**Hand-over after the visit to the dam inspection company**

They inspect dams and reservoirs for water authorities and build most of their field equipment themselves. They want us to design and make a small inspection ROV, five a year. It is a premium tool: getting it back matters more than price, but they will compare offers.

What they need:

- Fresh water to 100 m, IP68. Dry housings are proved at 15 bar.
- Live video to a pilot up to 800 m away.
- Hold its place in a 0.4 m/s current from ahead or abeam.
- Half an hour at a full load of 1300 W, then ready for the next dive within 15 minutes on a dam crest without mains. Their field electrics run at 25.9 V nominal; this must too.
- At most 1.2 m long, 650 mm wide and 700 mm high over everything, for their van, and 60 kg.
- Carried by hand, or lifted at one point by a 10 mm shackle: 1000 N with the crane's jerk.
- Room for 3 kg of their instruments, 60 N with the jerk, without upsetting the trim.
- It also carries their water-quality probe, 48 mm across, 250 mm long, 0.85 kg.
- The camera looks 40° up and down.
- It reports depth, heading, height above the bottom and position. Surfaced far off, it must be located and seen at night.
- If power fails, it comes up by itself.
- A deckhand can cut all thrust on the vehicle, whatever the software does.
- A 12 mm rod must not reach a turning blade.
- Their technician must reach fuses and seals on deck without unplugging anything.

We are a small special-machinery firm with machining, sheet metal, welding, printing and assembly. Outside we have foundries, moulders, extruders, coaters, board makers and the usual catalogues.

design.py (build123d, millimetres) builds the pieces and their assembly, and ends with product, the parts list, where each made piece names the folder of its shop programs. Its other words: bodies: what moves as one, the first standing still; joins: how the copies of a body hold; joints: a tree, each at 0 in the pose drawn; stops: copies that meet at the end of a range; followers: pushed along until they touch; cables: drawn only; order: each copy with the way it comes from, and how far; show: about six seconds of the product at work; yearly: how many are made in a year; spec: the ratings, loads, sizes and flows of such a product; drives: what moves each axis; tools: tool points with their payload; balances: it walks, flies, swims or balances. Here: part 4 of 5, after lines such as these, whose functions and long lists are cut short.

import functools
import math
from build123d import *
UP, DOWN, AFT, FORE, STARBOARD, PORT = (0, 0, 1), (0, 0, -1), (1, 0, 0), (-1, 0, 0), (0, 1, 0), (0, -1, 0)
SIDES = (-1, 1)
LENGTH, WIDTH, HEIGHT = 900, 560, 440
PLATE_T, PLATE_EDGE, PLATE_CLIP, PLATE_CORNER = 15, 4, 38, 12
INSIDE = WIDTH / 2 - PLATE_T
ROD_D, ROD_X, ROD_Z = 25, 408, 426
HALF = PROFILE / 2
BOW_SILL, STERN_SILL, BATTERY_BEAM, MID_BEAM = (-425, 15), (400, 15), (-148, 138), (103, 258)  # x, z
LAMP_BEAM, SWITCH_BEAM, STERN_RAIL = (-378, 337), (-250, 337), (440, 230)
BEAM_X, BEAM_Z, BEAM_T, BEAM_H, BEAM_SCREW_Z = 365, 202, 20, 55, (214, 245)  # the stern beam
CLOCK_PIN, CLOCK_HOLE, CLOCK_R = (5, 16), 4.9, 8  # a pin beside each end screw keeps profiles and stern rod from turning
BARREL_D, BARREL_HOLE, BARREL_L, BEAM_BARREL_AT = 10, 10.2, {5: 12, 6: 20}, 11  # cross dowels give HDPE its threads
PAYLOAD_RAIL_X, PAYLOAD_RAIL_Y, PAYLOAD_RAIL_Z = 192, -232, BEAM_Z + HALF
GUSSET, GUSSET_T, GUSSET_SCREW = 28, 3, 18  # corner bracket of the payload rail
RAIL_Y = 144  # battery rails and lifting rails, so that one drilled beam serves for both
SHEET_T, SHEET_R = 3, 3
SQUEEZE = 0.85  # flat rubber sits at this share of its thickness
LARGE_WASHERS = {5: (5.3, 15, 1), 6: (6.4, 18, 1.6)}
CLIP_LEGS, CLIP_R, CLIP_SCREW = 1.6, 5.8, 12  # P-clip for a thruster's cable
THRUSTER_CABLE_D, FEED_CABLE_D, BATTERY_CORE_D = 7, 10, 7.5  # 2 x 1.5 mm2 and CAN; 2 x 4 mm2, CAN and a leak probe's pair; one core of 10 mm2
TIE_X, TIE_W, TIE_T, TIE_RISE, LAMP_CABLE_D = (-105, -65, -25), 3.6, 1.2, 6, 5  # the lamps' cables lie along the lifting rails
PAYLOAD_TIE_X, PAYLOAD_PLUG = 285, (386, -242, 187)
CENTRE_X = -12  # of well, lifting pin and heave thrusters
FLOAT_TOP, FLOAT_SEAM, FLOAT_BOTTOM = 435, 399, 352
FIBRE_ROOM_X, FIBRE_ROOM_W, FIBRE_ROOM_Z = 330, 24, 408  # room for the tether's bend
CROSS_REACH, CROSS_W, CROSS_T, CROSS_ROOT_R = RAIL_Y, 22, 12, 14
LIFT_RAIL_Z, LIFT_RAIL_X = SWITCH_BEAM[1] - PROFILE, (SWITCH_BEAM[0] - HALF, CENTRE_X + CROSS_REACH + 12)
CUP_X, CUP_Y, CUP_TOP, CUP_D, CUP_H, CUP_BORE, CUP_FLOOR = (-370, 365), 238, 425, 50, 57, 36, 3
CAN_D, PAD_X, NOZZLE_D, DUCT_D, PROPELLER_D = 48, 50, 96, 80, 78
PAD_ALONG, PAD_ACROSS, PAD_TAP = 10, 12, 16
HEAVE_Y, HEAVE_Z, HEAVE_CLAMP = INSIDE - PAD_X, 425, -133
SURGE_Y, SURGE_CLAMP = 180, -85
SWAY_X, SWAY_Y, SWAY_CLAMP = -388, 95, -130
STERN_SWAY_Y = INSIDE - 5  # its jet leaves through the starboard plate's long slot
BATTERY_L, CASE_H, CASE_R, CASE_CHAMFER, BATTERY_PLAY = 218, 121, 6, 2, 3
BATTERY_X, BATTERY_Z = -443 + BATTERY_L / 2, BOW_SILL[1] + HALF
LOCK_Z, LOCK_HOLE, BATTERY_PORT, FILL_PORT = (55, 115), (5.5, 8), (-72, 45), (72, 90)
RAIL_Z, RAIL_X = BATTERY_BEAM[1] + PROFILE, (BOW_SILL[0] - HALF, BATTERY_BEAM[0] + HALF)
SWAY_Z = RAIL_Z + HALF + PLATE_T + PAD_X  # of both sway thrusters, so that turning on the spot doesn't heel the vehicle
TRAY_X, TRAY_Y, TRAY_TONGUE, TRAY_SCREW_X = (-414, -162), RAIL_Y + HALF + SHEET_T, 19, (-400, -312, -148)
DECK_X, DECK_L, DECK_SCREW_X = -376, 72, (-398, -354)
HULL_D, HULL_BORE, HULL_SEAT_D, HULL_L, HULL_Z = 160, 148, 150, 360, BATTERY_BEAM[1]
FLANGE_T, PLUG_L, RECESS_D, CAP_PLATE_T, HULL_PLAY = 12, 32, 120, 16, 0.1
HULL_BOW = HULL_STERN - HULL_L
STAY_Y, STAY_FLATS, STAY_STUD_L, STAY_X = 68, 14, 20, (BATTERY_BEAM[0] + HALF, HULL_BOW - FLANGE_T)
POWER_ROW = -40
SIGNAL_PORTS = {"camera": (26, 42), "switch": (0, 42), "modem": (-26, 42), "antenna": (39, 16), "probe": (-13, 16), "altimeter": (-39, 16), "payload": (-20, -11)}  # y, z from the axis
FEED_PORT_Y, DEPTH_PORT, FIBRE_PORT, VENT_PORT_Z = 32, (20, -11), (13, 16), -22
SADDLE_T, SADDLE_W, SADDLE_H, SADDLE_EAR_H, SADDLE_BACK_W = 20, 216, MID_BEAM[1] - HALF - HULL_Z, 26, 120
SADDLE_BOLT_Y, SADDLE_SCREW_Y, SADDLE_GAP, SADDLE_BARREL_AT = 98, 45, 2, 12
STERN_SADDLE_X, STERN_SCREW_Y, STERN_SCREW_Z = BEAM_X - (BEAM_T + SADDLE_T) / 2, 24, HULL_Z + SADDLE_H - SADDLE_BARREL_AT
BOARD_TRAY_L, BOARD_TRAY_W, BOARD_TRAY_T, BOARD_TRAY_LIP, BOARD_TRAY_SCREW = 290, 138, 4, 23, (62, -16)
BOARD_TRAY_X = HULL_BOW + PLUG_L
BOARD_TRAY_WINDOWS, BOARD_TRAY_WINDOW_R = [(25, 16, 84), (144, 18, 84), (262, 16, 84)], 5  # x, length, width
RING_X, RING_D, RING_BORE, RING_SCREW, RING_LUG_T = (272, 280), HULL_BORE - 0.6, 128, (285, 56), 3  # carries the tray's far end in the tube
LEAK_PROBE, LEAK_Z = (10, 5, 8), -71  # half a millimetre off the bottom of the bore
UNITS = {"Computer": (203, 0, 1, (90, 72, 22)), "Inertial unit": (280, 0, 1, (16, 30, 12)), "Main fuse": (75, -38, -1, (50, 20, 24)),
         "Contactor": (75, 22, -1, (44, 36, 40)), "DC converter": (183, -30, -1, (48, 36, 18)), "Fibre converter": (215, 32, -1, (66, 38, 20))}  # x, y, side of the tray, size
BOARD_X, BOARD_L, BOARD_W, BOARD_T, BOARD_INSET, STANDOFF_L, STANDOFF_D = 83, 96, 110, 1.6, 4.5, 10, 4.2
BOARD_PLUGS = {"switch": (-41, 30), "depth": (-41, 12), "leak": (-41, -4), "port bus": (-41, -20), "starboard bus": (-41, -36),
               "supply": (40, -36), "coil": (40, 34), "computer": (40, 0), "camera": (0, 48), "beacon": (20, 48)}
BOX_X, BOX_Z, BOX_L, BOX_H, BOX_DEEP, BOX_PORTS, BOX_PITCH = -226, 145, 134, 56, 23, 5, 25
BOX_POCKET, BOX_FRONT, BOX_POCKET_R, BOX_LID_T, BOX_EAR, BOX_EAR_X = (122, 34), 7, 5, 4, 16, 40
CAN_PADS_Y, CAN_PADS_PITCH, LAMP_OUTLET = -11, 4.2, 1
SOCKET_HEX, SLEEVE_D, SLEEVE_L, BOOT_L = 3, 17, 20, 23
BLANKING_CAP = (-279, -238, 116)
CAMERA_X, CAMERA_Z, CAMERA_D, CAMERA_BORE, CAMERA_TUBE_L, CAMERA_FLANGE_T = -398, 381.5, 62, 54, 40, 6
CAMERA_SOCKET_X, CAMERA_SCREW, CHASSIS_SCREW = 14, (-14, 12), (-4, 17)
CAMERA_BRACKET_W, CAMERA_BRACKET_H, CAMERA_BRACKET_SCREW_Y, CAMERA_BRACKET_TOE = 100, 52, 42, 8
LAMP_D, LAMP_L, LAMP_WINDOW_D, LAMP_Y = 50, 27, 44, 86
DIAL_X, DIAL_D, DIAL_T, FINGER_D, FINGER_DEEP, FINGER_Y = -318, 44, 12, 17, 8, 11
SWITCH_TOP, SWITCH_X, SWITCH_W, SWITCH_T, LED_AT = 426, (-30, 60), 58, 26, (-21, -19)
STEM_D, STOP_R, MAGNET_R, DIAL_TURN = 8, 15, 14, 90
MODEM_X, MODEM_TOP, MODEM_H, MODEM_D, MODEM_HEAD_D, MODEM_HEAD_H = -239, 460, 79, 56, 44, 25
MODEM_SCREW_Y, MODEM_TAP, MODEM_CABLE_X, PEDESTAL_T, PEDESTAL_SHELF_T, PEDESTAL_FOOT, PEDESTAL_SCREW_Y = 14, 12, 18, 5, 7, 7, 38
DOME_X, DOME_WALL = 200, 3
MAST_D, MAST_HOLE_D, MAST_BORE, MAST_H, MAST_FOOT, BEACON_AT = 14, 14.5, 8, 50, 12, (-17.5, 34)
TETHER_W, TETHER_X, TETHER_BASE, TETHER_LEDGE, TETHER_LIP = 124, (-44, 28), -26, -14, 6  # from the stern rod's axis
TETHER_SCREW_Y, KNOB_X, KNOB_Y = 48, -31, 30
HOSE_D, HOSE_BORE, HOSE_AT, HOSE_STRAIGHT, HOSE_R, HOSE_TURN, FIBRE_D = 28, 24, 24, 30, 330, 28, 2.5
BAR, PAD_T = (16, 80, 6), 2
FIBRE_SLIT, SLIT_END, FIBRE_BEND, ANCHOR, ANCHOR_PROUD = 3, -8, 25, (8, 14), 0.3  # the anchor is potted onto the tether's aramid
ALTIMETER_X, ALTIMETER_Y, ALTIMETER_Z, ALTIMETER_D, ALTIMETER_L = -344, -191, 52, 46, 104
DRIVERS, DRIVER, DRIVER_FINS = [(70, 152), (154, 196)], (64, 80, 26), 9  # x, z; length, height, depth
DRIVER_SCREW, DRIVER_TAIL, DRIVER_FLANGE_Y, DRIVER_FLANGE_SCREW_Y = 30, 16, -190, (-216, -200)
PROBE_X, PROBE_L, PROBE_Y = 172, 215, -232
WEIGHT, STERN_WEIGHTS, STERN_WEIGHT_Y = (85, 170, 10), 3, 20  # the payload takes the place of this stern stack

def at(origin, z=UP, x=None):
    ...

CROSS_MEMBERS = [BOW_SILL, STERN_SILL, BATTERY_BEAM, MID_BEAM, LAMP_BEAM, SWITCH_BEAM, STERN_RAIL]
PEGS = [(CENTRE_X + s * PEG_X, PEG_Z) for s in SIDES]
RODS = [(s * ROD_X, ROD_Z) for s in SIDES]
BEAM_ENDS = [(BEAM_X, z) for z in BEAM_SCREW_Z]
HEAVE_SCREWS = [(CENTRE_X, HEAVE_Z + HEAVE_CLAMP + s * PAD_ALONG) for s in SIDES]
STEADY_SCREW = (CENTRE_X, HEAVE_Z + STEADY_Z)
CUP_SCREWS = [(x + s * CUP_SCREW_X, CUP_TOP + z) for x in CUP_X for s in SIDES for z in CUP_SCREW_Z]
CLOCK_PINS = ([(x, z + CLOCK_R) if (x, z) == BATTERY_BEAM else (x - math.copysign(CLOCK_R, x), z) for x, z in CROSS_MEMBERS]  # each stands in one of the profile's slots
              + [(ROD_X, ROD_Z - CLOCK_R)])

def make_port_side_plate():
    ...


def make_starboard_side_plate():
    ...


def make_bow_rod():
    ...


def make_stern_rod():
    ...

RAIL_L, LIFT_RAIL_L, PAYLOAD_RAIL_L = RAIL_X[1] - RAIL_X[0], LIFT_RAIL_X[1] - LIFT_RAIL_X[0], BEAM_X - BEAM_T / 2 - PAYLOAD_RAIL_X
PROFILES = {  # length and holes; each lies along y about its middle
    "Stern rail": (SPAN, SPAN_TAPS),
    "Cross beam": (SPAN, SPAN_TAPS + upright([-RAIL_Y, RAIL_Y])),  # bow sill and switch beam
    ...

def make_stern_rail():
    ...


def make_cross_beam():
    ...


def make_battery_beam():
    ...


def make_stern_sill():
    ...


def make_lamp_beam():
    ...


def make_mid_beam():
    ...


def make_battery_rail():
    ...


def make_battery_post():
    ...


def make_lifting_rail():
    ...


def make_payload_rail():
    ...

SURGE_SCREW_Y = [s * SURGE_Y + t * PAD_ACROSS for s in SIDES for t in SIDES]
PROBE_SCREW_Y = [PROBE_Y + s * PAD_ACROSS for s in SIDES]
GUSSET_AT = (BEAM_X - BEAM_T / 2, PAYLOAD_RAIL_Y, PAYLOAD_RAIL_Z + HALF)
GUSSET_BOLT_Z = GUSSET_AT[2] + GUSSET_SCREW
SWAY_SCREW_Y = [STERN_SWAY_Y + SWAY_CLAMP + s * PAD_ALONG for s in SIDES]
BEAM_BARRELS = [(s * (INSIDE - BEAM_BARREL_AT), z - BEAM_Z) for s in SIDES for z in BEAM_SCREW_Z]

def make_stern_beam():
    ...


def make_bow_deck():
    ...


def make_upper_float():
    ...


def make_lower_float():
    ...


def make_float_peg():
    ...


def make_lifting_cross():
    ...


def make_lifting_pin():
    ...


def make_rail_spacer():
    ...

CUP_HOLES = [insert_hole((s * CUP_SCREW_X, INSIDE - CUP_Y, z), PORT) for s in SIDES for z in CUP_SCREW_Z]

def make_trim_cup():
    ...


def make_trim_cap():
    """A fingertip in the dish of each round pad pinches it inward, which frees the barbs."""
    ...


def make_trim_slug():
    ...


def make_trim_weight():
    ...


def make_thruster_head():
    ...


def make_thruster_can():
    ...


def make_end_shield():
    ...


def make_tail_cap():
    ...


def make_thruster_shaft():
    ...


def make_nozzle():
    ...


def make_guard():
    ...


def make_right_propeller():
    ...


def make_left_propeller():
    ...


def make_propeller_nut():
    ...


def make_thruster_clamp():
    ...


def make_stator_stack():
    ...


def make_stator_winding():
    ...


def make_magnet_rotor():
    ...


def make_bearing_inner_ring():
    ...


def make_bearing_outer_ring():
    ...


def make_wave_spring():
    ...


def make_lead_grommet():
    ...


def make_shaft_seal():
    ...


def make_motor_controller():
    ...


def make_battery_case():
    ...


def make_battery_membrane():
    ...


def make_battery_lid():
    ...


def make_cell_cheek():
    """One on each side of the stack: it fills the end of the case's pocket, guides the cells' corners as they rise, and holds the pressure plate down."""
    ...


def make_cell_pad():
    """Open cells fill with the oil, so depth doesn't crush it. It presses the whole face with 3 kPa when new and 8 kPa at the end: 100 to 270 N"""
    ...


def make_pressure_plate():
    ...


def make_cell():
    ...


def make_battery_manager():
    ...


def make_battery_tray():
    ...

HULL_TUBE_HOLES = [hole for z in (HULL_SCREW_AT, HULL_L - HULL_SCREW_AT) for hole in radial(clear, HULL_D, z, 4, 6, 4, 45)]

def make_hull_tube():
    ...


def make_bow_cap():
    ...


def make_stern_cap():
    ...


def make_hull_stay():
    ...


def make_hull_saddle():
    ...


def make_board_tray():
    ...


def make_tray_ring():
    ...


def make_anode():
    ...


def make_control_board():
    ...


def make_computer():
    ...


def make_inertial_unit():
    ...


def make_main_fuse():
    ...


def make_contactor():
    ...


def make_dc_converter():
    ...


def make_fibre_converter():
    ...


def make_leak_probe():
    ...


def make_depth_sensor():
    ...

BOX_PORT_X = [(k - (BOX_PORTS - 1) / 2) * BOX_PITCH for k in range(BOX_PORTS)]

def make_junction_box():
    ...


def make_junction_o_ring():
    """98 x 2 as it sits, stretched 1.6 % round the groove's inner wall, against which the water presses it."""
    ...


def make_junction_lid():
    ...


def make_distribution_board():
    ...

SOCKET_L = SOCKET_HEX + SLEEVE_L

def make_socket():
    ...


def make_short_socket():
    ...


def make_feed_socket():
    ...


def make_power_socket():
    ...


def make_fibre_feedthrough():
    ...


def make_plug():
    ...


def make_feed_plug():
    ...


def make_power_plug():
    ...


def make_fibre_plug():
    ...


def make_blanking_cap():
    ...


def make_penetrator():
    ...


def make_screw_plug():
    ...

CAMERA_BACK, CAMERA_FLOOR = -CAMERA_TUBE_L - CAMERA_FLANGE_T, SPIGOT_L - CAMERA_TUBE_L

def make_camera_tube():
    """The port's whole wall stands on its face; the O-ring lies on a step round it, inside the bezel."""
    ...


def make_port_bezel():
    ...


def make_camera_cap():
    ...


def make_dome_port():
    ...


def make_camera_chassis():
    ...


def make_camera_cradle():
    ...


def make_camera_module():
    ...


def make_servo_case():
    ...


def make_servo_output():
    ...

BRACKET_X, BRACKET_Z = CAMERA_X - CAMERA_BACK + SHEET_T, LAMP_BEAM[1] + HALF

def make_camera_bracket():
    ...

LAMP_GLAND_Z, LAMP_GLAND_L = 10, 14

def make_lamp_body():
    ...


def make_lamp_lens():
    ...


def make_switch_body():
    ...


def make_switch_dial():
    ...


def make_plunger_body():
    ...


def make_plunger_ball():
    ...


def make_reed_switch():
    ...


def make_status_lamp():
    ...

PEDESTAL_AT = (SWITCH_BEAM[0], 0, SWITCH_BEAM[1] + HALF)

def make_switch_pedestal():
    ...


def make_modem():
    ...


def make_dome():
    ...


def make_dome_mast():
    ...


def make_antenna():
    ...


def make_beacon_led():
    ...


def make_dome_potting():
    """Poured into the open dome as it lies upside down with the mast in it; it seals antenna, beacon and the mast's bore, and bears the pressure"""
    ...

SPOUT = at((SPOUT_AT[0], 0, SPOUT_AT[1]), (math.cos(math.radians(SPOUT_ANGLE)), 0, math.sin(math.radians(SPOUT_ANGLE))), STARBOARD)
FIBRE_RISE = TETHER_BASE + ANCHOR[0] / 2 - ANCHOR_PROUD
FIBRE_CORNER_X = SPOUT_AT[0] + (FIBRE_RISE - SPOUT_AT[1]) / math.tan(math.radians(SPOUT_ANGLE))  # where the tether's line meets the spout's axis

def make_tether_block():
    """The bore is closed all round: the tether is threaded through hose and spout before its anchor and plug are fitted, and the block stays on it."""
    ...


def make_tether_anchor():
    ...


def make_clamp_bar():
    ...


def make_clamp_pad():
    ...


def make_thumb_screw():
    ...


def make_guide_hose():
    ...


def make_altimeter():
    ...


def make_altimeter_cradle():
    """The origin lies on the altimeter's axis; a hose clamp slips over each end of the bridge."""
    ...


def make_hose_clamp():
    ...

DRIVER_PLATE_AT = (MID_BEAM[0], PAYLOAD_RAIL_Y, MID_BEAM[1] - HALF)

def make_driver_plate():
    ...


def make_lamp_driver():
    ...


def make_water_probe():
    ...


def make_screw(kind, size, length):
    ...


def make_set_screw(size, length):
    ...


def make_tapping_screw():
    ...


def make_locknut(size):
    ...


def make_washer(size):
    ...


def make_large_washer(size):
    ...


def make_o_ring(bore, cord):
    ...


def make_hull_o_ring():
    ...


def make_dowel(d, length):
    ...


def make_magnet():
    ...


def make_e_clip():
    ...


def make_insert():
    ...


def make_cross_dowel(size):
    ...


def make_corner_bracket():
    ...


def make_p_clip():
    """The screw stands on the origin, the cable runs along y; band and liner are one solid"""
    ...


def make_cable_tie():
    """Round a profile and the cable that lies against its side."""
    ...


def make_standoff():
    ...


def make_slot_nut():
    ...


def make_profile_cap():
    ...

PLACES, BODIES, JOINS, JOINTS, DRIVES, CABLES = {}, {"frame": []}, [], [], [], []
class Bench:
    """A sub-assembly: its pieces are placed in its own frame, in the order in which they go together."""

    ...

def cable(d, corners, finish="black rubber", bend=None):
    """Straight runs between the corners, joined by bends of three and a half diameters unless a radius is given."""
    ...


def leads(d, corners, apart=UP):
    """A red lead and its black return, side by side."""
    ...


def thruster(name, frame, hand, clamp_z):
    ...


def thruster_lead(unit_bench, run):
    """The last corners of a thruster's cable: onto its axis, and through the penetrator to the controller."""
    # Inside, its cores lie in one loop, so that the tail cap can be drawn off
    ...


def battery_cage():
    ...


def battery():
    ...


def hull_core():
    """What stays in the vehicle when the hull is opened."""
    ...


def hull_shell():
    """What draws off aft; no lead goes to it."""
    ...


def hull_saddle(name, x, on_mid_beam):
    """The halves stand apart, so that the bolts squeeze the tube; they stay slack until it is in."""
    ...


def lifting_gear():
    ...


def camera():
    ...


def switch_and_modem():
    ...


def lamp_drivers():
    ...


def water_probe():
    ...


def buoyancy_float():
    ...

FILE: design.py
def trim_cup(name, x, side, filled):
    cup = Bench(name, Location((x, side * CUP_Y, CUP_TOP), (0, 0, 90 - 90 * side)))
    body = cup.put("Trim cup")
    cup.inserts(body, [hole["at"] for hole in CUP_HOLES], STARBOARD)
    if filled:
        cup.put("Trim slug", at((0, 0, CUP_FLOOR - CUP_H)), UP, CUP_H)
    JOINS.append([cup.put("Trim cap", Location(), UP, 25), body, "snap"])
    return cup


def tether_guide():
    guide = Bench("tether guide", at((ROD_X, 0, ROD_Z)))
    guide.put("Tether block")
    guide.put("Tether anchor", at((KNOB_X, 0, FIBRE_RISE), AFT), DOWN, 12)
    guide.put("Clamp pad", at((KNOB_X, 0, TETHER_BASE - (1 + SQUEEZE) / 2 * PAD_T)), DOWN, 10)
    guide.put("Clamp bar", at((KNOB_X, 0, TETHER_BASE - SQUEEZE * PAD_T - BAR[2])), DOWN, 10)
    guide.put("Thumb screw", [at((KNOB_X, s * KNOB_Y, TETHER_LEDGE)) for s in SIDES], UP, 30)
    return guide


def payload_rail():
    arm = Bench("payload rail")
    x, y, z = GUSSET_AT
    arm.put("Payload rail", Location((PAYLOAD_RAIL_X + PAYLOAD_RAIL_L / 2, y, PAYLOAD_RAIL_Z), (0, 0, -90)))
    arm.slot_nuts([(x - GUSSET_SCREW, y, z)], UP, AFT, 30)
    arm.put("Corner bracket", at(GUSSET_AT, UP, FORE), UP, 10)
    arm.fasten("Button screw M5x8", [(x - GUSSET_SCREW, y, z + GUSSET_T)], UP)
    return arm


def side_plate(side):
    name = "Port" if side < 0 else "Starboard"
    wall = Bench(name.lower() + " side")
    plate = wall.put(name + " side plate", at((0, side * INSIDE, 0), PORT, AFT))
    pins = wall.put("Clocking pin", [at((x, side * INSIDE + CLOCK_PIN[1] / 2, z), PORT) for x, z in CLOCK_PINS], (0, -side, 0), 12)
    JOINS.extend([pin, plate, "press"] for pin in pins)
    return wall


def stern_beam(sway):
    crossing = Bench("stern beam")
    frame = at((BEAM_X - BEAM_T / 2, 0, BEAM_Z), AFT, STARBOARD)
    crossing.put("Stern beam", frame)
    crossing.put("Cross dowel M5", [frame * at((*p, (BEAM_T + BARREL_L[5]) / 2)) for p in BEAM_BARRELS], AFT, 20)
    crossing.take(hull_saddle("stern saddle", STERN_SADDLE_X, False), FORE, 20)
    crossing.bolt("Button screw M5x50", [(BEAM_X + BEAM_T / 2, s * STERN_SCREW_Y, STERN_SCREW_Z) for s in SIDES], AFT)
    crossing.bolt("Locknut M5", [(STERN_SADDLE_X - SADDLE_T / 2, s * STERN_SCREW_Y, STERN_SCREW_Z) for s in SIDES], FORE)
    crossing.take(sway, FORE, 20)
    crossing.bolt("Cap screw M5x35", [(BEAM_X + BEAM_T / 2, y, SWAY_Z) for y in SWAY_SCREW_Y], AFT)
    return crossing


def screw_plate(bench, side, places):
    for size, length, points in places:
        bench.fasten(f"Countersunk screw M{size}x{length}", [(x, side * WIDTH / 2, z) for x, z in points], (0, side, 0))


def member(place):
    return at((place[0], 0, place[1]))


FRAME_SCREWS = [(6, 30, RODS), (5, 30, CROSS_MEMBERS + BEAM_ENDS)]
rov = Bench("vehicle")
rov.steps += side_plate(1).steps
rov.put("Cross beam", [member(p) for p in (BOW_SILL, SWITCH_BEAM)], PORT, 20)
for piece, place in (("Battery beam", BATTERY_BEAM), ("Stern rail", STERN_RAIL), ("Stern sill", STERN_SILL), ("Lamp beam", LAMP_BEAM), ("Mid beam", MID_BEAM), ("Bow rod", RODS[0]), ("Stern rod", RODS[1])):
    rov.put(piece, member(place), PORT, 20)
stern_sway = thruster("stern sway", at((BEAM_X - BEAM_T / 2 - PAD_X, STERN_SWAY_Y, SWAY_Z), STARBOARD, AFT), "Left", SWAY_CLAMP)
rov.take(stern_beam(stern_sway), PORT, 20)
screw_plate(rov, 1, FRAME_SCREWS)
rov.slot_nuts([(LAMP_BEAM[0], s * CAMERA_BRACKET_SCREW_Y, BRACKET_Z) for s in SIDES]
              + [(SWITCH_BEAM[0], s * PEDESTAL_SCREW_Y, PEDESTAL_AT[2]) for s in SIDES], UP, PORT, 430)
STERN_WEIGHT_SCREWS = [(STERN_SILL[0], STERN_WEIGHT_Y + s * SADDLE_SCREW_Y) for s in SIDES]
rov.slot_nuts([(*p, STERN_SILL[1] + HALF) for p in STERN_WEIGHT_SCREWS], UP, PORT, 470)
rov.slot_nuts([(MID_BEAM[0], y, DRIVER_PLATE_AT[2]) for y in DRIVER_FLANGE_SCREW_Y], DOWN, PORT, 430)

rov.take(battery_cage(), [(0, 0, 5), (0, -520, 0)])
rov.bolt("Button screw M5x30", [(BOW_SILL[0], s * RAIL_Y, BOW_SILL[1] - HALF) for s in SIDES], DOWN)
rov.bolt("Button screw M5x50", [(BATTERY_BEAM[0], s * RAIL_Y, RAIL_Z + HALF) for s in SIDES], UP)
rov.bolt("Locknut M5", [(BATTERY_BEAM[0], s * RAIL_Y, BATTERY_BEAM[1] - HALF) for s in SIDES], DOWN)

rov.take(hull_saddle("mid saddle", MID_BEAM[0], True), DOWN, 260)
rov.bolt("Cap screw M6x40", [(MID_BEAM[0], s * SADDLE_SCREW_Y, MID_BEAM[1] + HALF) for s in SIDES], UP)
rov.take(hull_core(), AFT, 600)
rov.bolt("Button screw M5x35", [(BATTERY_BEAM[0] - HALF, s * STAY_Y, HULL_Z) for s in SIDES], FORE)
rov.take(payload_rail(), PORT, 60)
rov.bolt("Button screw M5x35", [(BEAM_X + BEAM_T / 2, PAYLOAD_RAIL_Y, PAYLOAD_RAIL_Z)], AFT)
rov.fasten("Button screw M5x35", [(GUSSET_AT[0] - GUSSET_T, PAYLOAD_RAIL_Y, GUSSET_BOLT_Z)], FORE)
rov.bolt("Locknut M5", [(BEAM_X + BEAM_T / 2, PAYLOAD_RAIL_Y, GUSSET_BOLT_Z)], AFT)

HANDS = ((-1, "port", "Right"), (1, "starboard", "Left"))
surge = {s: thruster(side + " surge", at((BEAM_X - SURGE_CLAMP, s * SURGE_Y, BEAM_Z - PAD_X), AFT, UP), hand, SURGE_CLAMP) for s, side, hand in HANDS}
for s in SIDES:
    rov.take(surge[s], [(0, 0, -5), (240, 0, 0)])
rov.bolt("Cap screw M5x70", [(BEAM_X, y, BEAM_Z + BEAM_H) for y in SURGE_SCREW_Y], UP)
rov.take(water_probe(), PORT, 80)
rov.bolt("Cap screw M5x70", [(BEAM_X, y, BEAM_Z) for y in PROBE_SCREW_Y], DOWN)

deck = Bench("bow deck")
deck.put("Bow deck", at((DECK_X, 0, RAIL_Z + HALF)))
bow_sway = thruster("bow sway", at((SWAY_X, SWAY_Y, SWAY_Z), STARBOARD, DOWN), "Right", SWAY_CLAMP)
deck.take(bow_sway, UP, 20)
deck.bolt("Button screw M5x30", [(SWAY_X + s * PAD_ACROSS, SWAY_Y + SWAY_CLAMP, RAIL_Z + HALF) for s in SIDES], DOWN)
rov.take(deck, [(0, 0, 5), (-120, 0, 0)])
rov.fasten("Button screw M5x20", [(x, s * RAIL_Y, RAIL_Z + HALF + PLATE_T) for x in DECK_SCREW_X for s in SIDES], UP)

rov.take(lamp_drivers(), DOWN, 260)
rov.fasten("Button screw M5x8", [(MID_BEAM[0], y, DRIVER_PLATE_AT[2] - SHEET_T) for y in DRIVER_FLANGE_SCREW_Y], DOWN)
rov.put("Rail spacer", [at((MID_BEAM[0], s * CROSS_REACH, MID_BEAM[1] + HALF)) for s in SIDES], UP, 180)
rov.take(lifting_gear(), [(25, 0, 0), (0, 0, 160)])
rov.bolt("Button screw M5x50", [(SWITCH_BEAM[0], s * CROSS_REACH, SWITCH_BEAM[1] + HALF) for s in SIDES], UP)
rov.bolt("Locknut M5", [(SWITCH_BEAM[0], s * CROSS_REACH, LIFT_RAIL_Z - HALF) for s in SIDES], DOWN)
rov.bolt("Cap screw M5x90", [(MID_BEAM[0], s * CROSS_REACH, MID_BEAM[1] - HALF) for s in SIDES], DOWN)
rov.bolt("Locknut M5", [(MID_BEAM[0], s * CROSS_REACH, LIFT_RAIL_Z + HALF) for s in SIDES], UP)

for s in SIDES:
    rov.unit(["Lamp body", "Lamp lens"], at((LAMP_BEAM[0] - HALF, s * LAMP_Y, LAMP_BEAM[1]), FORE, (0, s, 0)), FORE, 70)
rov.bolt("Button screw M5x30", [(LAMP_BEAM[0] + HALF, s * LAMP_Y, LAMP_BEAM[1]) for s in SIDES], AFT)
for k, s in enumerate(SIDES, 1):
    ties = rov.put("Cable tie", [at((x, s * CROSS_REACH, LIFT_RAIL_Z), (s, 0, 0), (0, s, 0)) for x in TIE_X], in_place="tied")
    JOINS.extend([tie, f"Lifting rail-{k}", "tie"] for tie in ties)
rov.take(camera(), [(35, 0, 0), (0, 0, 100)])
rov.fasten("Button screw M5x8", [(LAMP_BEAM[0], s * CAMERA_BRACKET_SCREW_Y, BRACKET_Z + SHEET_T) for s in SIDES], UP)
rov.take(switch_and_modem(), UP, 110)
rov.fasten("Button screw M5x12", [(SWITCH_BEAM[0], s * PEDESTAL_SCREW_Y, PEDESTAL_AT[2] + PEDESTAL_FOOT) for s in SIDES], UP)
rov.take(battery(), FORE, 290)  # up to the tray's stop; it is pushed out from behind, by the hand that has drawn its plug
for s in SIDES:
    rov.bolt("Button screw M5x30", [(BOW_SILL[0], s * (RAIL_Y + HALF), z) for z in LOCK_Z], (0, s, 0))

rov.take(side_plate(-1), PORT, 30)
screw_plate(rov, -1, FRAME_SCREWS)
heave = {s: thruster(side + " heave", at((CENTRE_X, s * HEAVE_Y, HEAVE_Z), UP, (0, s, 0)), hand, HEAVE_CLAMP) for s, side, hand in HANDS}
for s in SIDES:
    rov.take(heave[s], UP, 230)
    screw_plate(rov, s, [(5, 25, HEAVE_SCREWS), (4, 20, [STEADY_SCREW])])

rov.take(buoyancy_float(), UP, 120)
for s, side, _ in HANDS:
    for x, end in zip(CUP_X, ("bow", "stern")):
        rov.take(trim_cup(f"{side} {end} cup", x, s, s > 0), UP, 80)  # the starboard cups are filled, against the instruments to port
    screw_plate(rov, s, [(6, 35, PEGS), (4, 20, CUP_SCREWS)])
rov.take(tether_guide(), [(0, 0, -45), (110, 0, 0)])
rov.fasten("Cap screw M5x25", [(ROD_X, s * TETHER_SCREW_Y, ROD_Z + TETHER_BASE) for s in SIDES], DOWN)
spout = rov.aside("spout", at((ROD_X, 0, ROD_Z)) * SPOUT)
JOINS.append([rov.put("Guide hose", spout.frame * at((0, 0, HOSE_AT)), tuple(spout.way(UP)), 25), "Tether block-1", "press"])  # stretched over the barbs
tether = rov.put("Fibre plug", at((HULL_BOW - FLANGE_T, FIBRE_PORT[0], HULL_Z + FIBRE_PORT[1]), FORE, UP), [(-75, 0, 0), (0, 0, 10), (0, -320, 0)])
JOINS.append(["Fibre feedthrough-1", tether, "press"])  # pushed in and held by the screwed locking sleeve
for k in range(STERN_WEIGHTS):
    rov.put("Trim weight", at((STERN_SILL[0], STERN_WEIGHT_Y, STERN_SILL[1] + HALF + k * WEIGHT[2])), UP, 20)
rov.fasten("Button screw M5x35", [(*p, STERN_SILL[1] + HALF + STERN_WEIGHTS * WEIGHT[2]) for p in STERN_WEIGHT_SCREWS], UP)
shell = hull_shell()
rov.take(shell, AFT, LENGTH / 2 - HULL_BOW + 10)  # it closes the finished vehicle, and comes off the same way
shell_screws = rov.aside("hull screws", shell.frame)
shell_screws.fasten_holes("Button screw M4x12", HULL_TUBE_HOLES[:4])
rov.steps += shell_screws.steps


# ---------------------------------------------------------------- cables

PLUG_L_OUT = SOCKET_L + BOOT_L
CAP_FACE, CAP_FLOOR = HULL_BOW - FLANGE_T, HULL_BOW - FLANGE_T + CAP_PLATE_T
BOX_PLUG_Y = TRAY_Y + BOX_LID_T + BOX_DEEP + PLUG_L_OUT
LANE_Y, POWER_Z, LAMP_LANE = BOX_PLUG_Y + 25, HULL_Z + POWER_ROW, (CROSS_REACH + HALF + LAMP_CABLE_D / 2, LIFT_RAIL_Z + TIE_RISE)


def into_hull(y, z, run):
    return [(CAP_FACE - PLUG_L_OUT - run, y, HULL_Z + z), (CAP_FACE - PLUG_L_OUT, y, HULL_Z + z)]


def from_box(side, port, lane=LANE_Y):
    return [(BOX_X + BOX_PORT_X[port], side * y, BOX_Z) for y in (BOX_PLUG_Y, lane)]


def over_box(side, port, x, lane=LANE_Y):
    """From a plug up over the row, and aft as far as x; each cable passes above those behind it."""
    z = BOX_Z + 95 - 13 * port
    return from_box(side, port, lane) + [(BOX_X + BOX_PORT_X[port] + 25, side * lane, z), (x, side * (lane - 10), z)]


def through_clip(side, level):
    return [(MID_BEAM[0] + run, side * (SADDLE_BOLT_Y + CLIP_SCREW), HULL_Z + level * (SADDLE_EAR_H + LARGE_WASHERS[5][2] + CLIP_R)) for run in (-30, 30)]


def into_driver(k, tail, run):
    x, z = DRIVERS[k]
    return [(x + tail * DRIVER_TAIL, DRIVER_PLATE_AT[1] + 8 + y, z) for y in (run, 0)]


def inside(port, run=12, thread_l=CAP_PLATE_T):
    y, z = port
    return [(CAP_FACE + thread_l, y, HULL_Z + z), (CAP_FLOOR + run, y, HULL_Z + z)]


def onto_board(name, height):
    x, y = BOARD_PLUGS[name]
    return [(BOARD_TRAY_X + BOARD_X + x, y, HULL_Z + z) for z in (height, STANDOFF_L - BOARD_TRAY_T + BOARD_T)]


def terminal(name, end, across, run):
    """The corner before a unit's end face, and the point on it."""
    x, y, side, (length, _, height) = UNITS[name]
    return [(BOARD_TRAY_X + x + end * (length / 2 + d), y + across, HULL_Z + min(side, 0) * BOARD_TRAY_T + side * 0.55 * height) for d in (run, 0)]


# Outside the hull
LAMP_PORTS = {-1: LAMP_OUTLET, 1: BOX_PORTS - 1 - LAMP_OUTLET}  # counted from the bow: the starboard box is the port one turned round
BATTERY_PLUG = Vector(BATTERY_X + BATTERY_L / 2 + PLUG_L_OUT, BATTERY_PORT[0], BATTERY_Z + BATTERY_PORT[1])
for s, finish in zip(SIDES, ("black rubber", "red rubber")):  # two single cores in an S, which gives as the plug is drawn
    beside = Vector(0, BATTERY_PLUG.Z - POWER_Z, -BATTERY_PLUG.Y).normalized() * s * BATTERY_CORE_D / 2
    cable(BATTERY_CORE_D, [Vector(p) + beside for p in [BATTERY_PLUG, BATTERY_PLUG + Vector(30, 0, 0), *into_hull(0, POWER_ROW, 30)]], finish, 45)
for s in SIDES:
    cable(THRUSTER_CABLE_D, over_box(s, 0, -110) + through_clip(s, -1) + thruster_lead(surge[s], 25))
    cable(THRUSTER_CABLE_D, over_box(s, LAMP_PORTS[-s], -110) + [(-65, s * 235, 195)] + thruster_lead(heave[s], 30))
    cable(FEED_CABLE_D, over_box(s, 2, -150, LANE_Y + 5) + [(-115, s * 125, 190), (-95, s * 100, POWER_Z)] + into_hull(s * FEED_PORT_Y, POWER_ROW, 45), bend=30)
cable(THRUSTER_CABLE_D, from_box(-1, 4) + [(-176, -LANE_Y, 196), (-200, -160, 196)] + thruster_lead(bow_sway, 45))
cable(THRUSTER_CABLE_D, over_box(1, 4, -120) + [(-50, 140, 175)] + through_clip(1, 1) + [(200, 70, 240), (240, 30, 243)] + thruster_lead(stern_sway, 28))
cable(5, over_box(-1, LAMP_PORTS[-1], -130) + [(0, -195, 160)] + into_driver(0, -1, 30))
cable(5, over_box(1, LAMP_PORTS[1], -130) + [(10, 110, 245), (50, 0, 250), (50, -100, 235), (138, -150, 196)] + into_driver(1, -1, 30))
rov.put("Blanking cap", at(BLANKING_CAP), DOWN, 40)
cable(3, [(BOX_X + BOX_PORT_X[0], -BOX_PLUG_Y + 3, BOX_Z - 5), (BLANKING_CAP[0], -BOX_PLUG_Y, BOX_Z - 15), BLANKING_CAP])  # its lanyard
LAMP_TAIL = (LAMP_BEAM[0] - HALF - LAMP_GLAND_Z, LAMP_Y + LAMP_D / 2 + LAMP_GLAND_L)
for s, k, crossing in ((-1, 0, [(40, -LAMP_LANE[0], LAMP_LANE[1] - 25), (70, -170, 200)]), (1, 1, [(168, LAMP_LANE[0], LAMP_LANE[1]), (180, 100, 262), (180, -110, 262)])):
    cable(LAMP_CABLE_D, [(LAMP_TAIL[0], s * y, LAMP_BEAM[1]) for y in (LAMP_TAIL[1], LAMP_LANE[0])] + [(LAMP_TAIL[0], s * LAMP_LANE[0], 300), (-200, s * LAMP_LANE[0], 300), (-130, s * LAMP_LANE[0], LAMP_LANE[1]), (0, s * LAMP_LANE[0], LAMP_LANE[1])]
          + crossing + into_driver(k, 1, 30))
CAMERA_PLUG_X = CAMERA_X - CAMERA_BACK + PLUG_L_OUT
cable(6, [(CAMERA_PLUG_X, CAMERA_SOCKET_X, CAMERA_Z), (CAMERA_PLUG_X + 22, CAMERA_SOCKET_X, CAMERA_Z), (CAMERA_PLUG_X + 22, CAMERA_SOCKET_X, 290)] + into_hull(*SIGNAL_PORTS["camera"], 70))
SWITCH_BOTTOM = SWITCH_TOP - SWITCH_T
cable(2, [(DIAL_X, MAGNET_R, SWITCH_BOTTOM), (DIAL_X, MAGNET_R, SWITCH_BOTTOM - 5), (DIAL_X, -8, SWITCH_BOTTOM - 8), (DIAL_X, -8, 280)] + into_hull(*SIGNAL_PORTS["switch"], 90))
cable(2, [(DIAL_X + LED_AT[0], LED_AT[1], z) for z in (SWITCH_BOTTOM, 320)] + [(DIAL_X, -11, 277)] + into_hull(*SIGNAL_PORTS["switch"], 92))
cable(5, [(MODEM_X + MODEM_CABLE_X, 0, z) for z in (MODEM_TOP - MODEM_H - 10, 290)] + into_hull(*SIGNAL_PORTS["modem"], 60))
cable(6, [(ALTIMETER_X, ALTIMETER_Y, z) for z in (ALTIMETER_Z + ALTIMETER_L + PLUG_L_OUT, 262)] + [(-290, -120, 262), (-200, -50, 190)] + into_hull(*SIGNAL_PORTS["altimeter"], 70))
cable(4, [(DOME_X, 0, z) for z in (FLOAT_TOP + MAST_H, 290)] + [(0, 45, 290), (-110, 45, 270)] + into_hull(*SIGNAL_PORTS["antenna"], 35))
cable(1.5, [(DOME_X + BEACON_AT[0], 0, FLOAT_TOP + BEACON_AT[1] - z) for z in (4, 14)] + [(DOME_X - 2.9, 0, FLOAT_TOP + BEACON_AT[1] - 14), (DOME_X - 2.9, 0, 293), (0, 45, 293), (-113, 45, 273)]
      + into_hull(*SIGNAL_PORTS["antenna"], 38), "red plastic")
cable(5, [(x, PROBE_Y, BEAM_Z + BEAM_H + PAD_X) for x in (PROBE_X - 12, PROBE_X - 35)] + [(PROBE_X - 35, -170, 285), (PROBE_X - 35, -70, 285), (-105, -45, 285)] + into_hull(*SIGNAL_PORTS["probe"], 30))
PAYLOAD_LANE = (PAYLOAD_RAIL_Y - TIE_RISE, PAYLOAD_RAIL_Z - HALF - LAMP_CABLE_D / 2)  # the payload's lead is tied under its rail, and capped while it is spare
cable(LAMP_CABLE_D, into_hull(*SIGNAL_PORTS["payload"], 22)[::-1] + [(-60, -88, 117), (30, -105, 135), (80, -135, 160), (190, -190, 165), (225, PAYLOAD_LANE[0], 183)]
      + [(PAYLOAD_TIE_X + run, *PAYLOAD_LANE) for run in (-30, 20)] + [(PAYLOAD_PLUG[0] - PLUG_L_OUT - run, *PAYLOAD_PLUG[1:]) for run in (10, 0)])
JOINS.append([rov.put("Cable tie", at((PAYLOAD_TIE_X, PAYLOAD_RAIL_Y, PAYLOAD_RAIL_Z), FORE, DOWN), in_place="tied"), "Payload rail-1", "tie"])
spare = rov.aside("spare plug", at(PAYLOAD_PLUG, FORE, UP))
JOINS.append([spare.put("Plug"), spare.put("Blanking cap", at((0, 0, SOCKET_L - 30), DOWN), DOWN, 15), "press"])
rov.take(spare, DOWN, 30)
HOSE_END = Vector(0, HOSE_R * (1 - math.cos(math.radians(HOSE_TURN))), HOSE_AT + HOSE_STRAIGHT + HOSE_R * math.sin(math.radians(HOSE_TURN)))
HOSE_WAY = Vector(0, math.sin(math.radians(HOSE_TURN)), math.cos(math.radians(HOSE_TURN)))
FIBRE_Z, FIBRE_LANE = ROD_Z + FIBRE_RISE, (FIBRE_PORT[0], MID_BEAM[1] + HALF + FIBRE_D / 2)  # it runs aft over the mid beam
cable(FIBRE_D, into_hull(*FIBRE_PORT, FIBRE_BEND + 2)[::-1] + [(x, *FIBRE_LANE) for x in (CAP_FACE - PLUG_L_OUT - FIBRE_BEND - 2, MID_BEAM[0] + 30)]
      + [(FIBRE_ROOM_X + 5, 0, z) for z in (290, FIBRE_Z)] + [(ROD_X + FIBRE_CORNER_X, 0, FIBRE_Z), spout.point((0, 0, HOSE_AT + HOSE_STRAIGHT))], "pale yellow plastic", FIBRE_BEND)
CABLES[-1]["through"] += [["frame", spout.point(HOSE_END + HOSE_WAY * run), spout.way(HOSE_WAY)] for run in (0, 70)]

# Inside the hull
WINDOW_X = [BOARD_TRAY_X + x for x, _, _ in BOARD_TRAY_WINDOWS]
FIBRE_TURN = terminal("Fibre converter", 1, 0, 18)
cable(FIBRE_D, inside(FIBRE_PORT, 20) + [(WINDOW_X[0] + 15, FIBRE_PORT[0], HULL_Z + 44), (*FIBRE_TURN[0][:2], HULL_Z + 44)] + FIBRE_TURN, "pale yellow plastic", 15)
leads(5.5, inside((0, POWER_ROW), 17) + terminal("Main fuse", -1, 0, 15))
for s, bus in zip(SIDES, ("port bus", "starboard bus")):
    cable(3.7, terminal("Main fuse", 1, -s * 2, 20 + s * 3)[::-1] + terminal("Contactor", 1, s * 5 - 5, 23 + s * 3), "red plastic")  # a fuse and a pole for each side
    cable(3.7, inside((s * FEED_PORT_Y, POWER_ROW + 2), 15, BOX_FRONT) + terminal("Contactor", -1, s * 9, 14), "red plastic")
    cable(3.7, inside((s * FEED_PORT_Y, POWER_ROW - 2), 15, BOX_FRONT) + terminal("Main fuse", -1, s * 7, 15), "black plastic")
    cable(2, inside((s * FEED_PORT_Y + 4, POWER_ROW + 3), 8, BOX_FRONT) + [(WINDOW_X[0], BOARD_PLUGS[bus][1], POWER_Z), (WINDOW_X[0], BOARD_PLUGS[bus][1], HULL_Z + 22)] + onto_board(bus, 22), "yellow plastic")
    y = BOARD_PLUGS["leak"][1] + 3 * s  # from the junction box's probe
    cable(1.2, inside((s * FEED_PORT_Y - 4, POWER_ROW + 3), 8, BOX_FRONT) + [(WINDOW_X[0] - 4, y, POWER_Z), (WINDOW_X[0] - 4, y, HULL_Z + 22)] + onto_board("leak", 22), "grey plastic")
leads(2, terminal("Main fuse", 1, -6, 20)[::-1] + terminal("DC converter", -1, 0, 14))
leads(2, terminal("Main fuse", 1, 5, 44)[::-1] + [(WINDOW_X[1], BOARD_PLUGS["supply"][1], HULL_Z + 24)] + onto_board("supply", 24), STARBOARD)
leads(1.5, terminal("Contactor", 1, 12, 47)[::-1] + [(WINDOW_X[1], BOARD_PLUGS["coil"][1], HULL_Z + 24)] + onto_board("coil", 24), STARBOARD)
cable(1.5, terminal("Contactor", 1, 15, 40)[::-1] + terminal("DC converter", -1, 12, 22), "red plastic")  # remote on, from the dial's side of the coil
leads(2, terminal("DC converter", 1, 0, 55)[::-1] + terminal("Computer", 1, -30, 14), STARBOARD)
leads(2, terminal("DC converter", 1, 10, 62)[::-1] + terminal("Fibre converter", 1, -12, 21))
cable(3, terminal("Fibre converter", 1, 10, 14)[::-1] + terminal("Computer", 1, 32, 14), "blue plastic")
cable(2, terminal("Inertial unit", -1, 0, 8)[::-1] + terminal("Computer", 1, 0, 8), "grey plastic")
cable(2, onto_board("computer", 22)[::-1] + [(WINDOW_X[1] - 6, 0, HULL_Z + 22)] + terminal("Computer", -1, 0, 8), "grey plastic")
cable(2, inside(SIGNAL_PORTS["switch"]) + onto_board("switch", 42), "blue plastic")
cable(2, inside(DEPTH_PORT) + [(CAP_FLOOR + 14, DEPTH_PORT[0], HULL_Z + 26)] + onto_board("depth", 26), "grey plastic")

for x, y in ((BOARD_TRAY_X, -1), (BOARD_TRAY_X + RING_X[1], 1)):  # all leak probes lie in parallel
    top = (x + LEAK_PROBE[2] / 2, y, HULL_Z + LEAK_Z + LEAK_PROBE[1] / 2)
    cable(1.5, [top, (top[0], y, HULL_Z - 56), (WINDOW_X[0], y, HULL_Z - 56), (WINDOW_X[0], BOARD_PLUGS["leak"][1] + y, HULL_Z + 22)] + onto_board("leak", 22), "grey plastic")
for name, plug_name in (("camera", "camera"), ("antenna", "beacon")):
    cable(2, inside(SIGNAL_PORTS[name], 20) + onto_board(plug_name, 32), "blue plastic")
for name, across in (("camera", 20), ("antenna", 28), ("modem", -18), ("probe", -10), ("altimeter", -26)):
    cable(2.5, inside(SIGNAL_PORTS[name], 16) + [(WINDOW_X[0], across, HULL_Z + 36), (WINDOW_X[1] - 25, across, HULL_Z + 36)] + terminal("Computer", -1, across, 10), "grey plastic")
cable(2.5, inside(SIGNAL_PORTS["payload"], 12) + [(CAP_FLOOR + 14, -28, HULL_Z + 40), (WINDOW_X[1] - 25, -33, HULL_Z + 40)] + terminal("Computer", -1, -33, 10), "grey plastic")


def copies(name, piece):
    return [place * piece for place in PLACES[name]]


if __name__ == "__main__":
    assembly = Compound(children=[
        *copies("Starboard side plate", make_starboard_side_plate()),  # Starboard side plate
        *copies("Clocking pin", make_dowel(*CLOCK_PIN)),  # Clocking pin
        *copies("Cross beam", make_cross_beam()),  # Cross beam
        *copies("Battery beam", make_battery_beam()),  # Battery beam
        *copies("Stern rail", make_stern_rail()),  # Stern rail
        *copies("Stern sill", make_stern_sill()),  # Stern sill
        *copies("Lamp beam", make_lamp_beam()),  # Lamp beam
        *copies("Mid beam", make_mid_beam()),  # Mid beam
        *copies("Bow rod", make_bow_rod()),  # Bow rod
        *copies("Stern rod", make_stern_rod()),  # Stern rod
        *copies("Stern beam", make_stern_beam()),  # Stern beam
        *copies("Cross dowel M5", make_cross_dowel(5)),  # Cross dowel M5
        *copies("Slot nut", make_slot_nut()),  # Slot nut
        *copies("Trim weight", make_trim_weight()),  # Trim weight
        *copies("Battery tray", make_battery_tray()),  # Battery tray
        *copies("Battery rail", make_battery_rail()),  # Battery rail
        *copies("Profile cap", make_profile_cap()),  # Profile cap
        *copies("Battery post", make_battery_post()),  # Battery post
        *copies("Junction box", make_junction_box()),  # Junction box
        *copies("Short socket", make_short_socket()),  # Short socket
        *copies("Plug", make_plug()),  # Plug
        *copies("Feed socket", make_feed_socket()),  # Feed socket
        *copies("Feed plug", make_feed_plug()),  # Feed plug
        *copies("Distribution board", make_distribution_board()),  # Distribution board
        *copies("Junction O-ring", make_junction_o_ring()),  # Junction O-ring
        *copies("Sealing screw M5x8", make_screw("Button", 5, 8)),  # Sealing screw M5x8
        *copies("Junction lid", make_junction_lid()),  # Junction lid
        *copies("Altimeter cradle", make_altimeter_cradle()),  # Altimeter cradle
        *copies("Altimeter", make_altimeter()),  # Altimeter
        *copies("Hose clamp", make_hose_clamp()),  # Hose clamp
        *copies("Hull tube", make_hull_tube()),  # Hull tube
        *copies("Bow cap", make_bow_cap()),  # Bow cap
        *copies("Depth sensor", make_depth_sensor()),  # Depth sensor
        *copies("Socket", make_socket()),  # Socket
        *copies("Power socket", make_power_socket()),  # Power socket
        *copies("Power plug", make_power_plug()),  # Power plug
        *copies("Leak probe", make_leak_probe()),  # Leak probe
        *copies("Board tray", make_board_tray()),  # Board tray
        *copies("Tray ring", make_tray_ring()),  # Tray ring
        *copies("Standoff", make_standoff()),  # Standoff
        *copies("Control board", make_control_board()),  # Control board
        *copies("Computer", make_computer()),  # Computer
        *copies("Inertial unit", make_inertial_unit()),  # Inertial unit
        *copies("Main fuse", make_main_fuse()),  # Main fuse
        *copies("Contactor", make_contactor()),  # Contactor
        *copies("DC converter", make_dc_converter()),  # DC converter
        *copies("Fibre converter", make_fibre_converter()),  # Fibre converter
        *copies("Stern cap", make_stern_cap()),  # Stern cap
        *copies("Fibre feedthrough", make_fibre_feedthrough()),  # Fibre feedthrough
        *copies("Fibre plug", make_fibre_plug()),  # Fibre plug
        *copies("Anode", make_anode()),  # Anode
        *copies("Screw plug", make_screw_plug()),  # Screw plug
        *copies("Hull stay", make_hull_stay()),  # Hull stay
        *copies("Set screw M6x20", make_set_screw(6, STAY_STUD_L)),  # Set screw M6x20
        *copies("Hull saddle", make_hull_saddle()),  # Hull saddle
        *copies("Cross dowel M6", make_cross_dowel(6)),  # Cross dowel M6
        *copies("P-clip", make_p_clip()),  # P-clip
        *copies("Payload rail", make_payload_rail()),  # Payload rail
        *copies("Corner bracket", make_corner_bracket()),  # Corner bracket
        *copies("Thruster can", make_thruster_can()),  # Thruster can
        *copies("Stator stack", make_stator_stack()),  # Stator stack
        *copies("Stator winding", make_stator_winding()),  # Stator winding
        *copies("Thruster head", make_thruster_head()),  # Thruster head
        *copies("Shaft seal", make_shaft_seal()),  # Shaft seal
        *copies("Wave spring", make_wave_spring()),  # Wave spring
        *copies("Thruster shaft", make_thruster_shaft()),  # Thruster shaft
        *copies("Magnet rotor", make_magnet_rotor()),  # Magnet rotor
        *copies("Bearing inner ring", make_bearing_inner_ring()),  # Bearing inner ring
        *copies("Bearing outer ring", make_bearing_outer_ring()),  # Bearing outer ring
        *copies("End shield", make_end_shield()),  # End shield
        *copies("Lead grommet", make_lead_grommet()),  # Lead grommet
        *copies("Motor controller", make_motor_controller()),  # Motor controller
        *copies("Thruster clamp", make_thruster_clamp()),  # Thruster clamp
        *copies("Tail cap", make_tail_cap()),  # Tail cap
        *copies("Penetrator", make_penetrator()),  # Penetrator
        *copies("Drive pin", make_dowel(2, 16)),  # Drive pin
        *copies("Nozzle", make_nozzle()),  # Nozzle
        *copies("Insert", make_insert()),  # Insert
        *copies("Left propeller", make_left_propeller()),  # Left propeller
        *copies("Propeller nut", make_propeller_nut()),  # Propeller nut
        *copies("Guard", make_guard()),  # Guard
        *copies("Tapping screw", make_tapping_screw()),  # Tapping screw
        *copies("Right propeller", make_right_propeller()),  # Right propeller
        *copies("Water probe", make_water_probe()),  # Water probe
        *copies("Bow deck", make_bow_deck()),  # Bow deck
        *copies("Driver plate", make_driver_plate()),  # Driver plate
        *copies("Lamp driver", make_lamp_driver()),  # Lamp driver
        *copies("Rail spacer", make_rail_spacer()),  # Rail spacer
        *copies("Lifting cross", make_lifting_cross()),  # Lifting cross
        *copies("Lifting pin", make_lifting_pin()),  # Lifting pin
        *copies("Lifting rail", make_lifting_rail()),  # Lifting rail
        *copies("Lamp body", make_lamp_body()),  # Lamp body
        *copies("Lamp lens", make_lamp_lens()),  # Lamp lens
        *copies("Cable tie", make_cable_tie()),  # Cable tie
        *copies("Camera cap", make_camera_cap()),  # Camera cap
        *copies("Camera chassis", make_camera_chassis()),  # Camera chassis
        *copies("Servo case", make_servo_case()),  # Servo case
        *copies("Servo output", make_servo_output()),  # Servo output
        *copies("Camera cradle", make_camera_cradle()),  # Camera cradle
        *copies("Camera module", make_camera_module()),  # Camera module
        *copies("Camera tube", make_camera_tube()),  # Camera tube
        *copies("Dome port", make_dome_port()),  # Dome port
        *copies("Port bezel", make_port_bezel()),  # Port bezel
        *copies("Camera bracket", make_camera_bracket()),  # Camera bracket
        *copies("Switch pedestal", make_switch_pedestal()),  # Switch pedestal
        *copies("Switch body", make_switch_body()),  # Switch body
        *copies("Switch dial", make_switch_dial()),  # Switch dial
        *copies("Magnet", make_magnet()),  # Magnet
        *copies("Stop pin", make_dowel(3, 8)),  # Stop pin
        *copies("E-clip", make_e_clip()),  # E-clip
        *copies("Plunger body", make_plunger_body()),  # Plunger body
        *copies("Plunger ball", make_plunger_ball()),  # Plunger ball
        *copies("Reed switch", make_reed_switch()),  # Reed switch
        *copies("Status lamp", make_status_lamp()),  # Status lamp
        *copies("Modem", make_modem()),  # Modem
        *copies("Battery case", make_battery_case()),  # Battery case
        *copies("Cell", make_cell()),  # Cell
        *copies("Battery manager", make_battery_manager()),  # Battery manager
        *copies("Cell pad", make_cell_pad()),  # Cell pad
        *copies("Pressure plate", make_pressure_plate()),  # Pressure plate
        *copies("Cell cheek", make_cell_cheek()),  # Cell cheek
        *copies("Battery membrane", make_battery_membrane()),  # Battery membrane
        *copies("Battery lid", make_battery_lid()),  # Battery lid
        *copies("Port side plate", make_port_side_plate()),  # Port side plate
        *copies("Lower float", make_lower_float()),  # Lower float
        *copies("Upper float", make_upper_float()),  # Upper float
        *copies("Float peg", make_float_peg()),  # Float peg
        *copies("Dome mast", make_dome_mast()),  # Dome mast
        *copies("Antenna", make_antenna()),  # Antenna
        *copies("Beacon LED", make_beacon_led()),  # Beacon LED
        *copies("Dome", make_dome()),  # Dome
        *copies("Dome potting", make_dome_potting()),  # Dome potting
        *copies("Trim cup", make_trim_cup()),  # Trim cup
        *copies("Trim cap", make_trim_cap()),  # Trim cap
        *copies("Trim slug", make_trim_slug()),  # Trim slug
        *copies("Tether block", make_tether_block()),  # Tether block
        *copies("Tether anchor", make_tether_anchor()),  # Tether anchor
        *copies("Clamp pad", make_clamp_pad()),  # Clamp pad
        *copies("Clamp bar", make_clamp_bar()),  # Clamp bar
        *copies("Thumb screw", make_thumb_screw()),  # Thumb screw
        *copies("Guide hose", make_guide_hose()),  # Guide hose
        *copies("Blanking cap", make_blanking_cap()),  # Blanking cap
        *copies("Button screw M3x12", make_screw("Button", 3, 12)),  # Button screw M3x12
        *copies("Button screw M3x6", make_screw("Button", 3, 6)),  # Button screw M3x6
        *copies("Button screw M3x8", make_screw("Button", 3, 8)),  # Button screw M3x8
        *copies("Button screw M4x10", make_screw("Button", 4, 10)),  # Button screw M4x10
        *copies("Button screw M4x12", make_screw("Button", 4, 12)),  # Button screw M4x12
        *copies("Button screw M4x14", make_screw("Button", 4, 14)),  # Button screw M4x14
        *copies("Button screw M5x12", make_screw("Button", 5, 12)),  # Button screw M5x12
        *copies("Button screw M5x16", make_screw("Button", 5, 16)),  # Button screw M5x16
        *copies("Button screw M5x20", make_screw("Button", 5, 20)),  # Button screw M5x20
        *copies("Button screw M5x30", make_screw("Button", 5, 30)),  # Button screw M5x30
        *copies("Button screw M5x35", make_screw("Button", 5, 35)),  # Button screw M5x35
        *copies("Button screw M5x50", make_screw("Button", 5, 50)),  # Button screw M5x50
        *copies("Button screw M5x8", make_screw("Button", 5, 8)),  # Button screw M5x8
        *copies("Cap screw M2x5", make_screw("Cap", 2, 5)),  # Cap screw M2x5
        *copies("Cap screw M3x10", make_screw("Cap", 3, 10)),  # Cap screw M3x10
        *copies("Cap screw M4x10", make_screw("Cap", 4, 10)),  # Cap screw M4x10
        *copies("Cap screw M5x25", make_screw("Cap", 5, 25)),  # Cap screw M5x25
        *copies("Cap screw M5x35", make_screw("Cap", 5, 35)),  # Cap screw M5x35
        *copies("Cap screw M5x40", make_screw("Cap", 5, 40)),  # Cap screw M5x40
        *copies("Cap screw M5x65", make_screw("Cap", 5, 65)),  # Cap screw M5x65
        *copies("Cap screw M5x70", make_screw("Cap", 5, 70)),  # Cap screw M5x70
        *copies("Cap screw M5x90", make_screw("Cap", 5, 90)),  # Cap screw M5x90
        *copies("Cap screw M6x40", make_screw("Cap", 6, 40)),  # Cap screw M6x40
        *copies("Countersunk screw M3x12", make_screw("Countersunk", 3, 12)),  # Countersunk screw M3x12
        *copies("Countersunk screw M4x18", make_screw("Countersunk", 4, 18)),  # Countersunk screw M4x18
        *copies("Countersunk screw M4x20", make_screw("Countersunk", 4, 20)),  # Countersunk screw M4x20
        *copies("Countersunk screw M4x35", make_screw("Countersunk", 4, 35)),  # Countersunk screw M4x35
        *copies("Countersunk screw M5x25", make_screw("Countersunk", 5, 25)),  # Countersunk screw M5x25
        *copies("Countersunk screw M5x30", make_screw("Countersunk", 5, 30)),  # Countersunk screw M5x30
        *copies("Countersunk screw M6x30", make_screw("Countersunk", 6, 30)),  # Countersunk screw M6x30
        *copies("Countersunk screw M6x35", make_screw("Countersunk", 6, 35)),  # Countersunk screw M6x35
        *copies("Hull O-ring", make_hull_o_ring()),  # Hull O-ring
        *copies("Large washer M5", make_large_washer(5)),  # Large washer M5
        *copies("Large washer M6", make_large_washer(6)),  # Large washer M6
        *copies("Locknut M10", make_locknut(10)),  # Locknut M10
        *copies("Locknut M5", make_locknut(5)),  # Locknut M5
        *copies("O-ring 38x2", make_o_ring(38, 2)),  # O-ring 38x2
        *copies("O-ring 50x2", make_o_ring(50, 2)),  # O-ring 50x2
        *copies("O-ring 58x2", make_o_ring(58, 2)),  # O-ring 58x2
        *copies("Washer M10", make_washer(10)),  # Washer M10
    ])

# ---------------------------------------------------------------- the product

WHITE, BLACK, ALLOY, HARD_ANODISED, STAINLESS = "white plastic", "black plastic", "aluminium", "black anodised aluminium", "stainless steel"
MADE = {  # material and finish
    ("HDPE", WHITE): ["Port side plate", "Starboard side plate", "Stern beam", "Bow deck", "Hull saddle"],
    ("foam", "#f2d20a paint"): ["Upper float", "Lower float"],  # rigid closed-cell PVC foam, 0.15 g/cm3
    ("foam", "dark grey foam"): ["Cell pad"],  # soft reticulated polyester urethane, 0.03 g/cm3
    ("aluminium 6063-T6", ALLOY): list(PROFILES),
    ("aluminium 6061-T6", ALLOY): ["Bow rod", "Stern rod", "Lifting cross", "Rail spacer", "End shield", "Hull tube", "Bow cap", "Stern cap", "Hull stay", "Junction box", "Junction lid", "Clamp bar", "Camera tube"],
    ("aluminium 6061-T6", HARD_ANODISED): ["Thruster head", "Thruster can", "Tail cap", "Camera cap"],
    ("aluminium 5052-H32", ALLOY): ["Battery tray", "Board tray", "Camera bracket", "Driver plate", "Pressure plate"],
    ("stainless steel 316", STAINLESS): ["Lifting pin", "Trim slug", "Thruster shaft"],
    ("stainless steel 316", "grey paint"): ["Trim weight"],  # powder coated, which keeps them from corroding the aluminium
    ("brass C360", "brass"): ["Propeller nut"],
    ("acetal (POM)", BLACK): ["Thruster clamp"],
    ("acetal (POM)", WHITE): ["Port bezel"],
    ("PVC", WHITE): ["Battery case", "Battery lid", "Switch body", "Switch dial", "Float peg"],
    ("PA12", WHITE): ["Trim cup", "Trim cap", "Tether block", "Switch pedestal", "Dome mast", "Altimeter cradle", "Cell cheek", "Tray ring"],
    ("PA12", BLACK): ["Nozzle", "Guard", "Right propeller", "Left propeller", "Camera chassis", "Camera cradle"],
    ("resin", "#f3ece4 clear plastic"): ["Dome"],
    ("rubber NBR", "black rubber"): ["Battery membrane", "Clamp pad"],
    ("FR4", "green"): ["Control board", "Distribution board"],
}


def thread(d, pitch, start, end, male=False):
    return {"male": male, "d": d, "pitch": pitch, "from": start, "to": end}


def stud(d, pitch, length):
    return [thread(d, pitch, (0, 0, 0), (0, 0, -length), True)]


def bought(name, material, finish, grams=None, threads=None):
    return {"bought": name, "material": material, "finish": finish, **({"grams": grams} if grams else {}), **({"threads": threads} if threads else {})}


A4, PLUG_MATERIAL = "stainless steel 316", "brass contacts in a moulded body"
MOTOR = "frameless brushless motor 40 x 32, bore 10, 24 V 8 A 180 W, 0.4 N m, with thermistor"
SERVO_NAME = "hobby servo micro 13 g, metal gears, 0.18 N m"
PLUNGER = "ball plunger M4 x 9, slot, stainless, 4 to 9 N"
LAMP = "underwater LED lamp 18 V 15 W, 50 x 28, sealed to 300 m"
BOUGHT = {
    "Stator stack": bought(MOTOR, "laminated silicon steel", "steel", 130),
    "Stator winding": bought(MOTOR, "copper, potted", "copper", 75),
    "Magnet rotor": bought(MOTOR, "steel ring with neodymium magnets", "nickel", 95),
    "Bearing inner ring": bought("BEARING 608", "stainless steel 440C, hardened", STAINLESS),
    "Bearing outer ring": bought("BEARING 608", "stainless steel 440C, hardened", STAINLESS),
    "Wave spring": bought("wave spring for a 608 bearing, 17.5 x 21.5, free height 2.8, 53 N at 1.6", "stainless spring steel 301", STAINLESS, 0.4),
    "Shaft seal": bought("rotary shaft seal 8 x 22 x 7, PTFE lip in an FKM jacket, 20 bar at 4500 rpm, stainless spring", "rubber FKM", "black rubber", 5),
    "Hull O-ring": bought("ORING 142x3", "rubber NBR", "black rubber"),
    "Junction O-ring": bought("O-ring 98 x 2, NBR 70, laid in an oblong groove", "rubber NBR", "black rubber", 1.2),
    "Sealing screw M5x8": bought("button head sealing screw M5 x 8, with an O-ring under its head", A4, STAINLESS, 2, stud(5, 0.8, 8)),
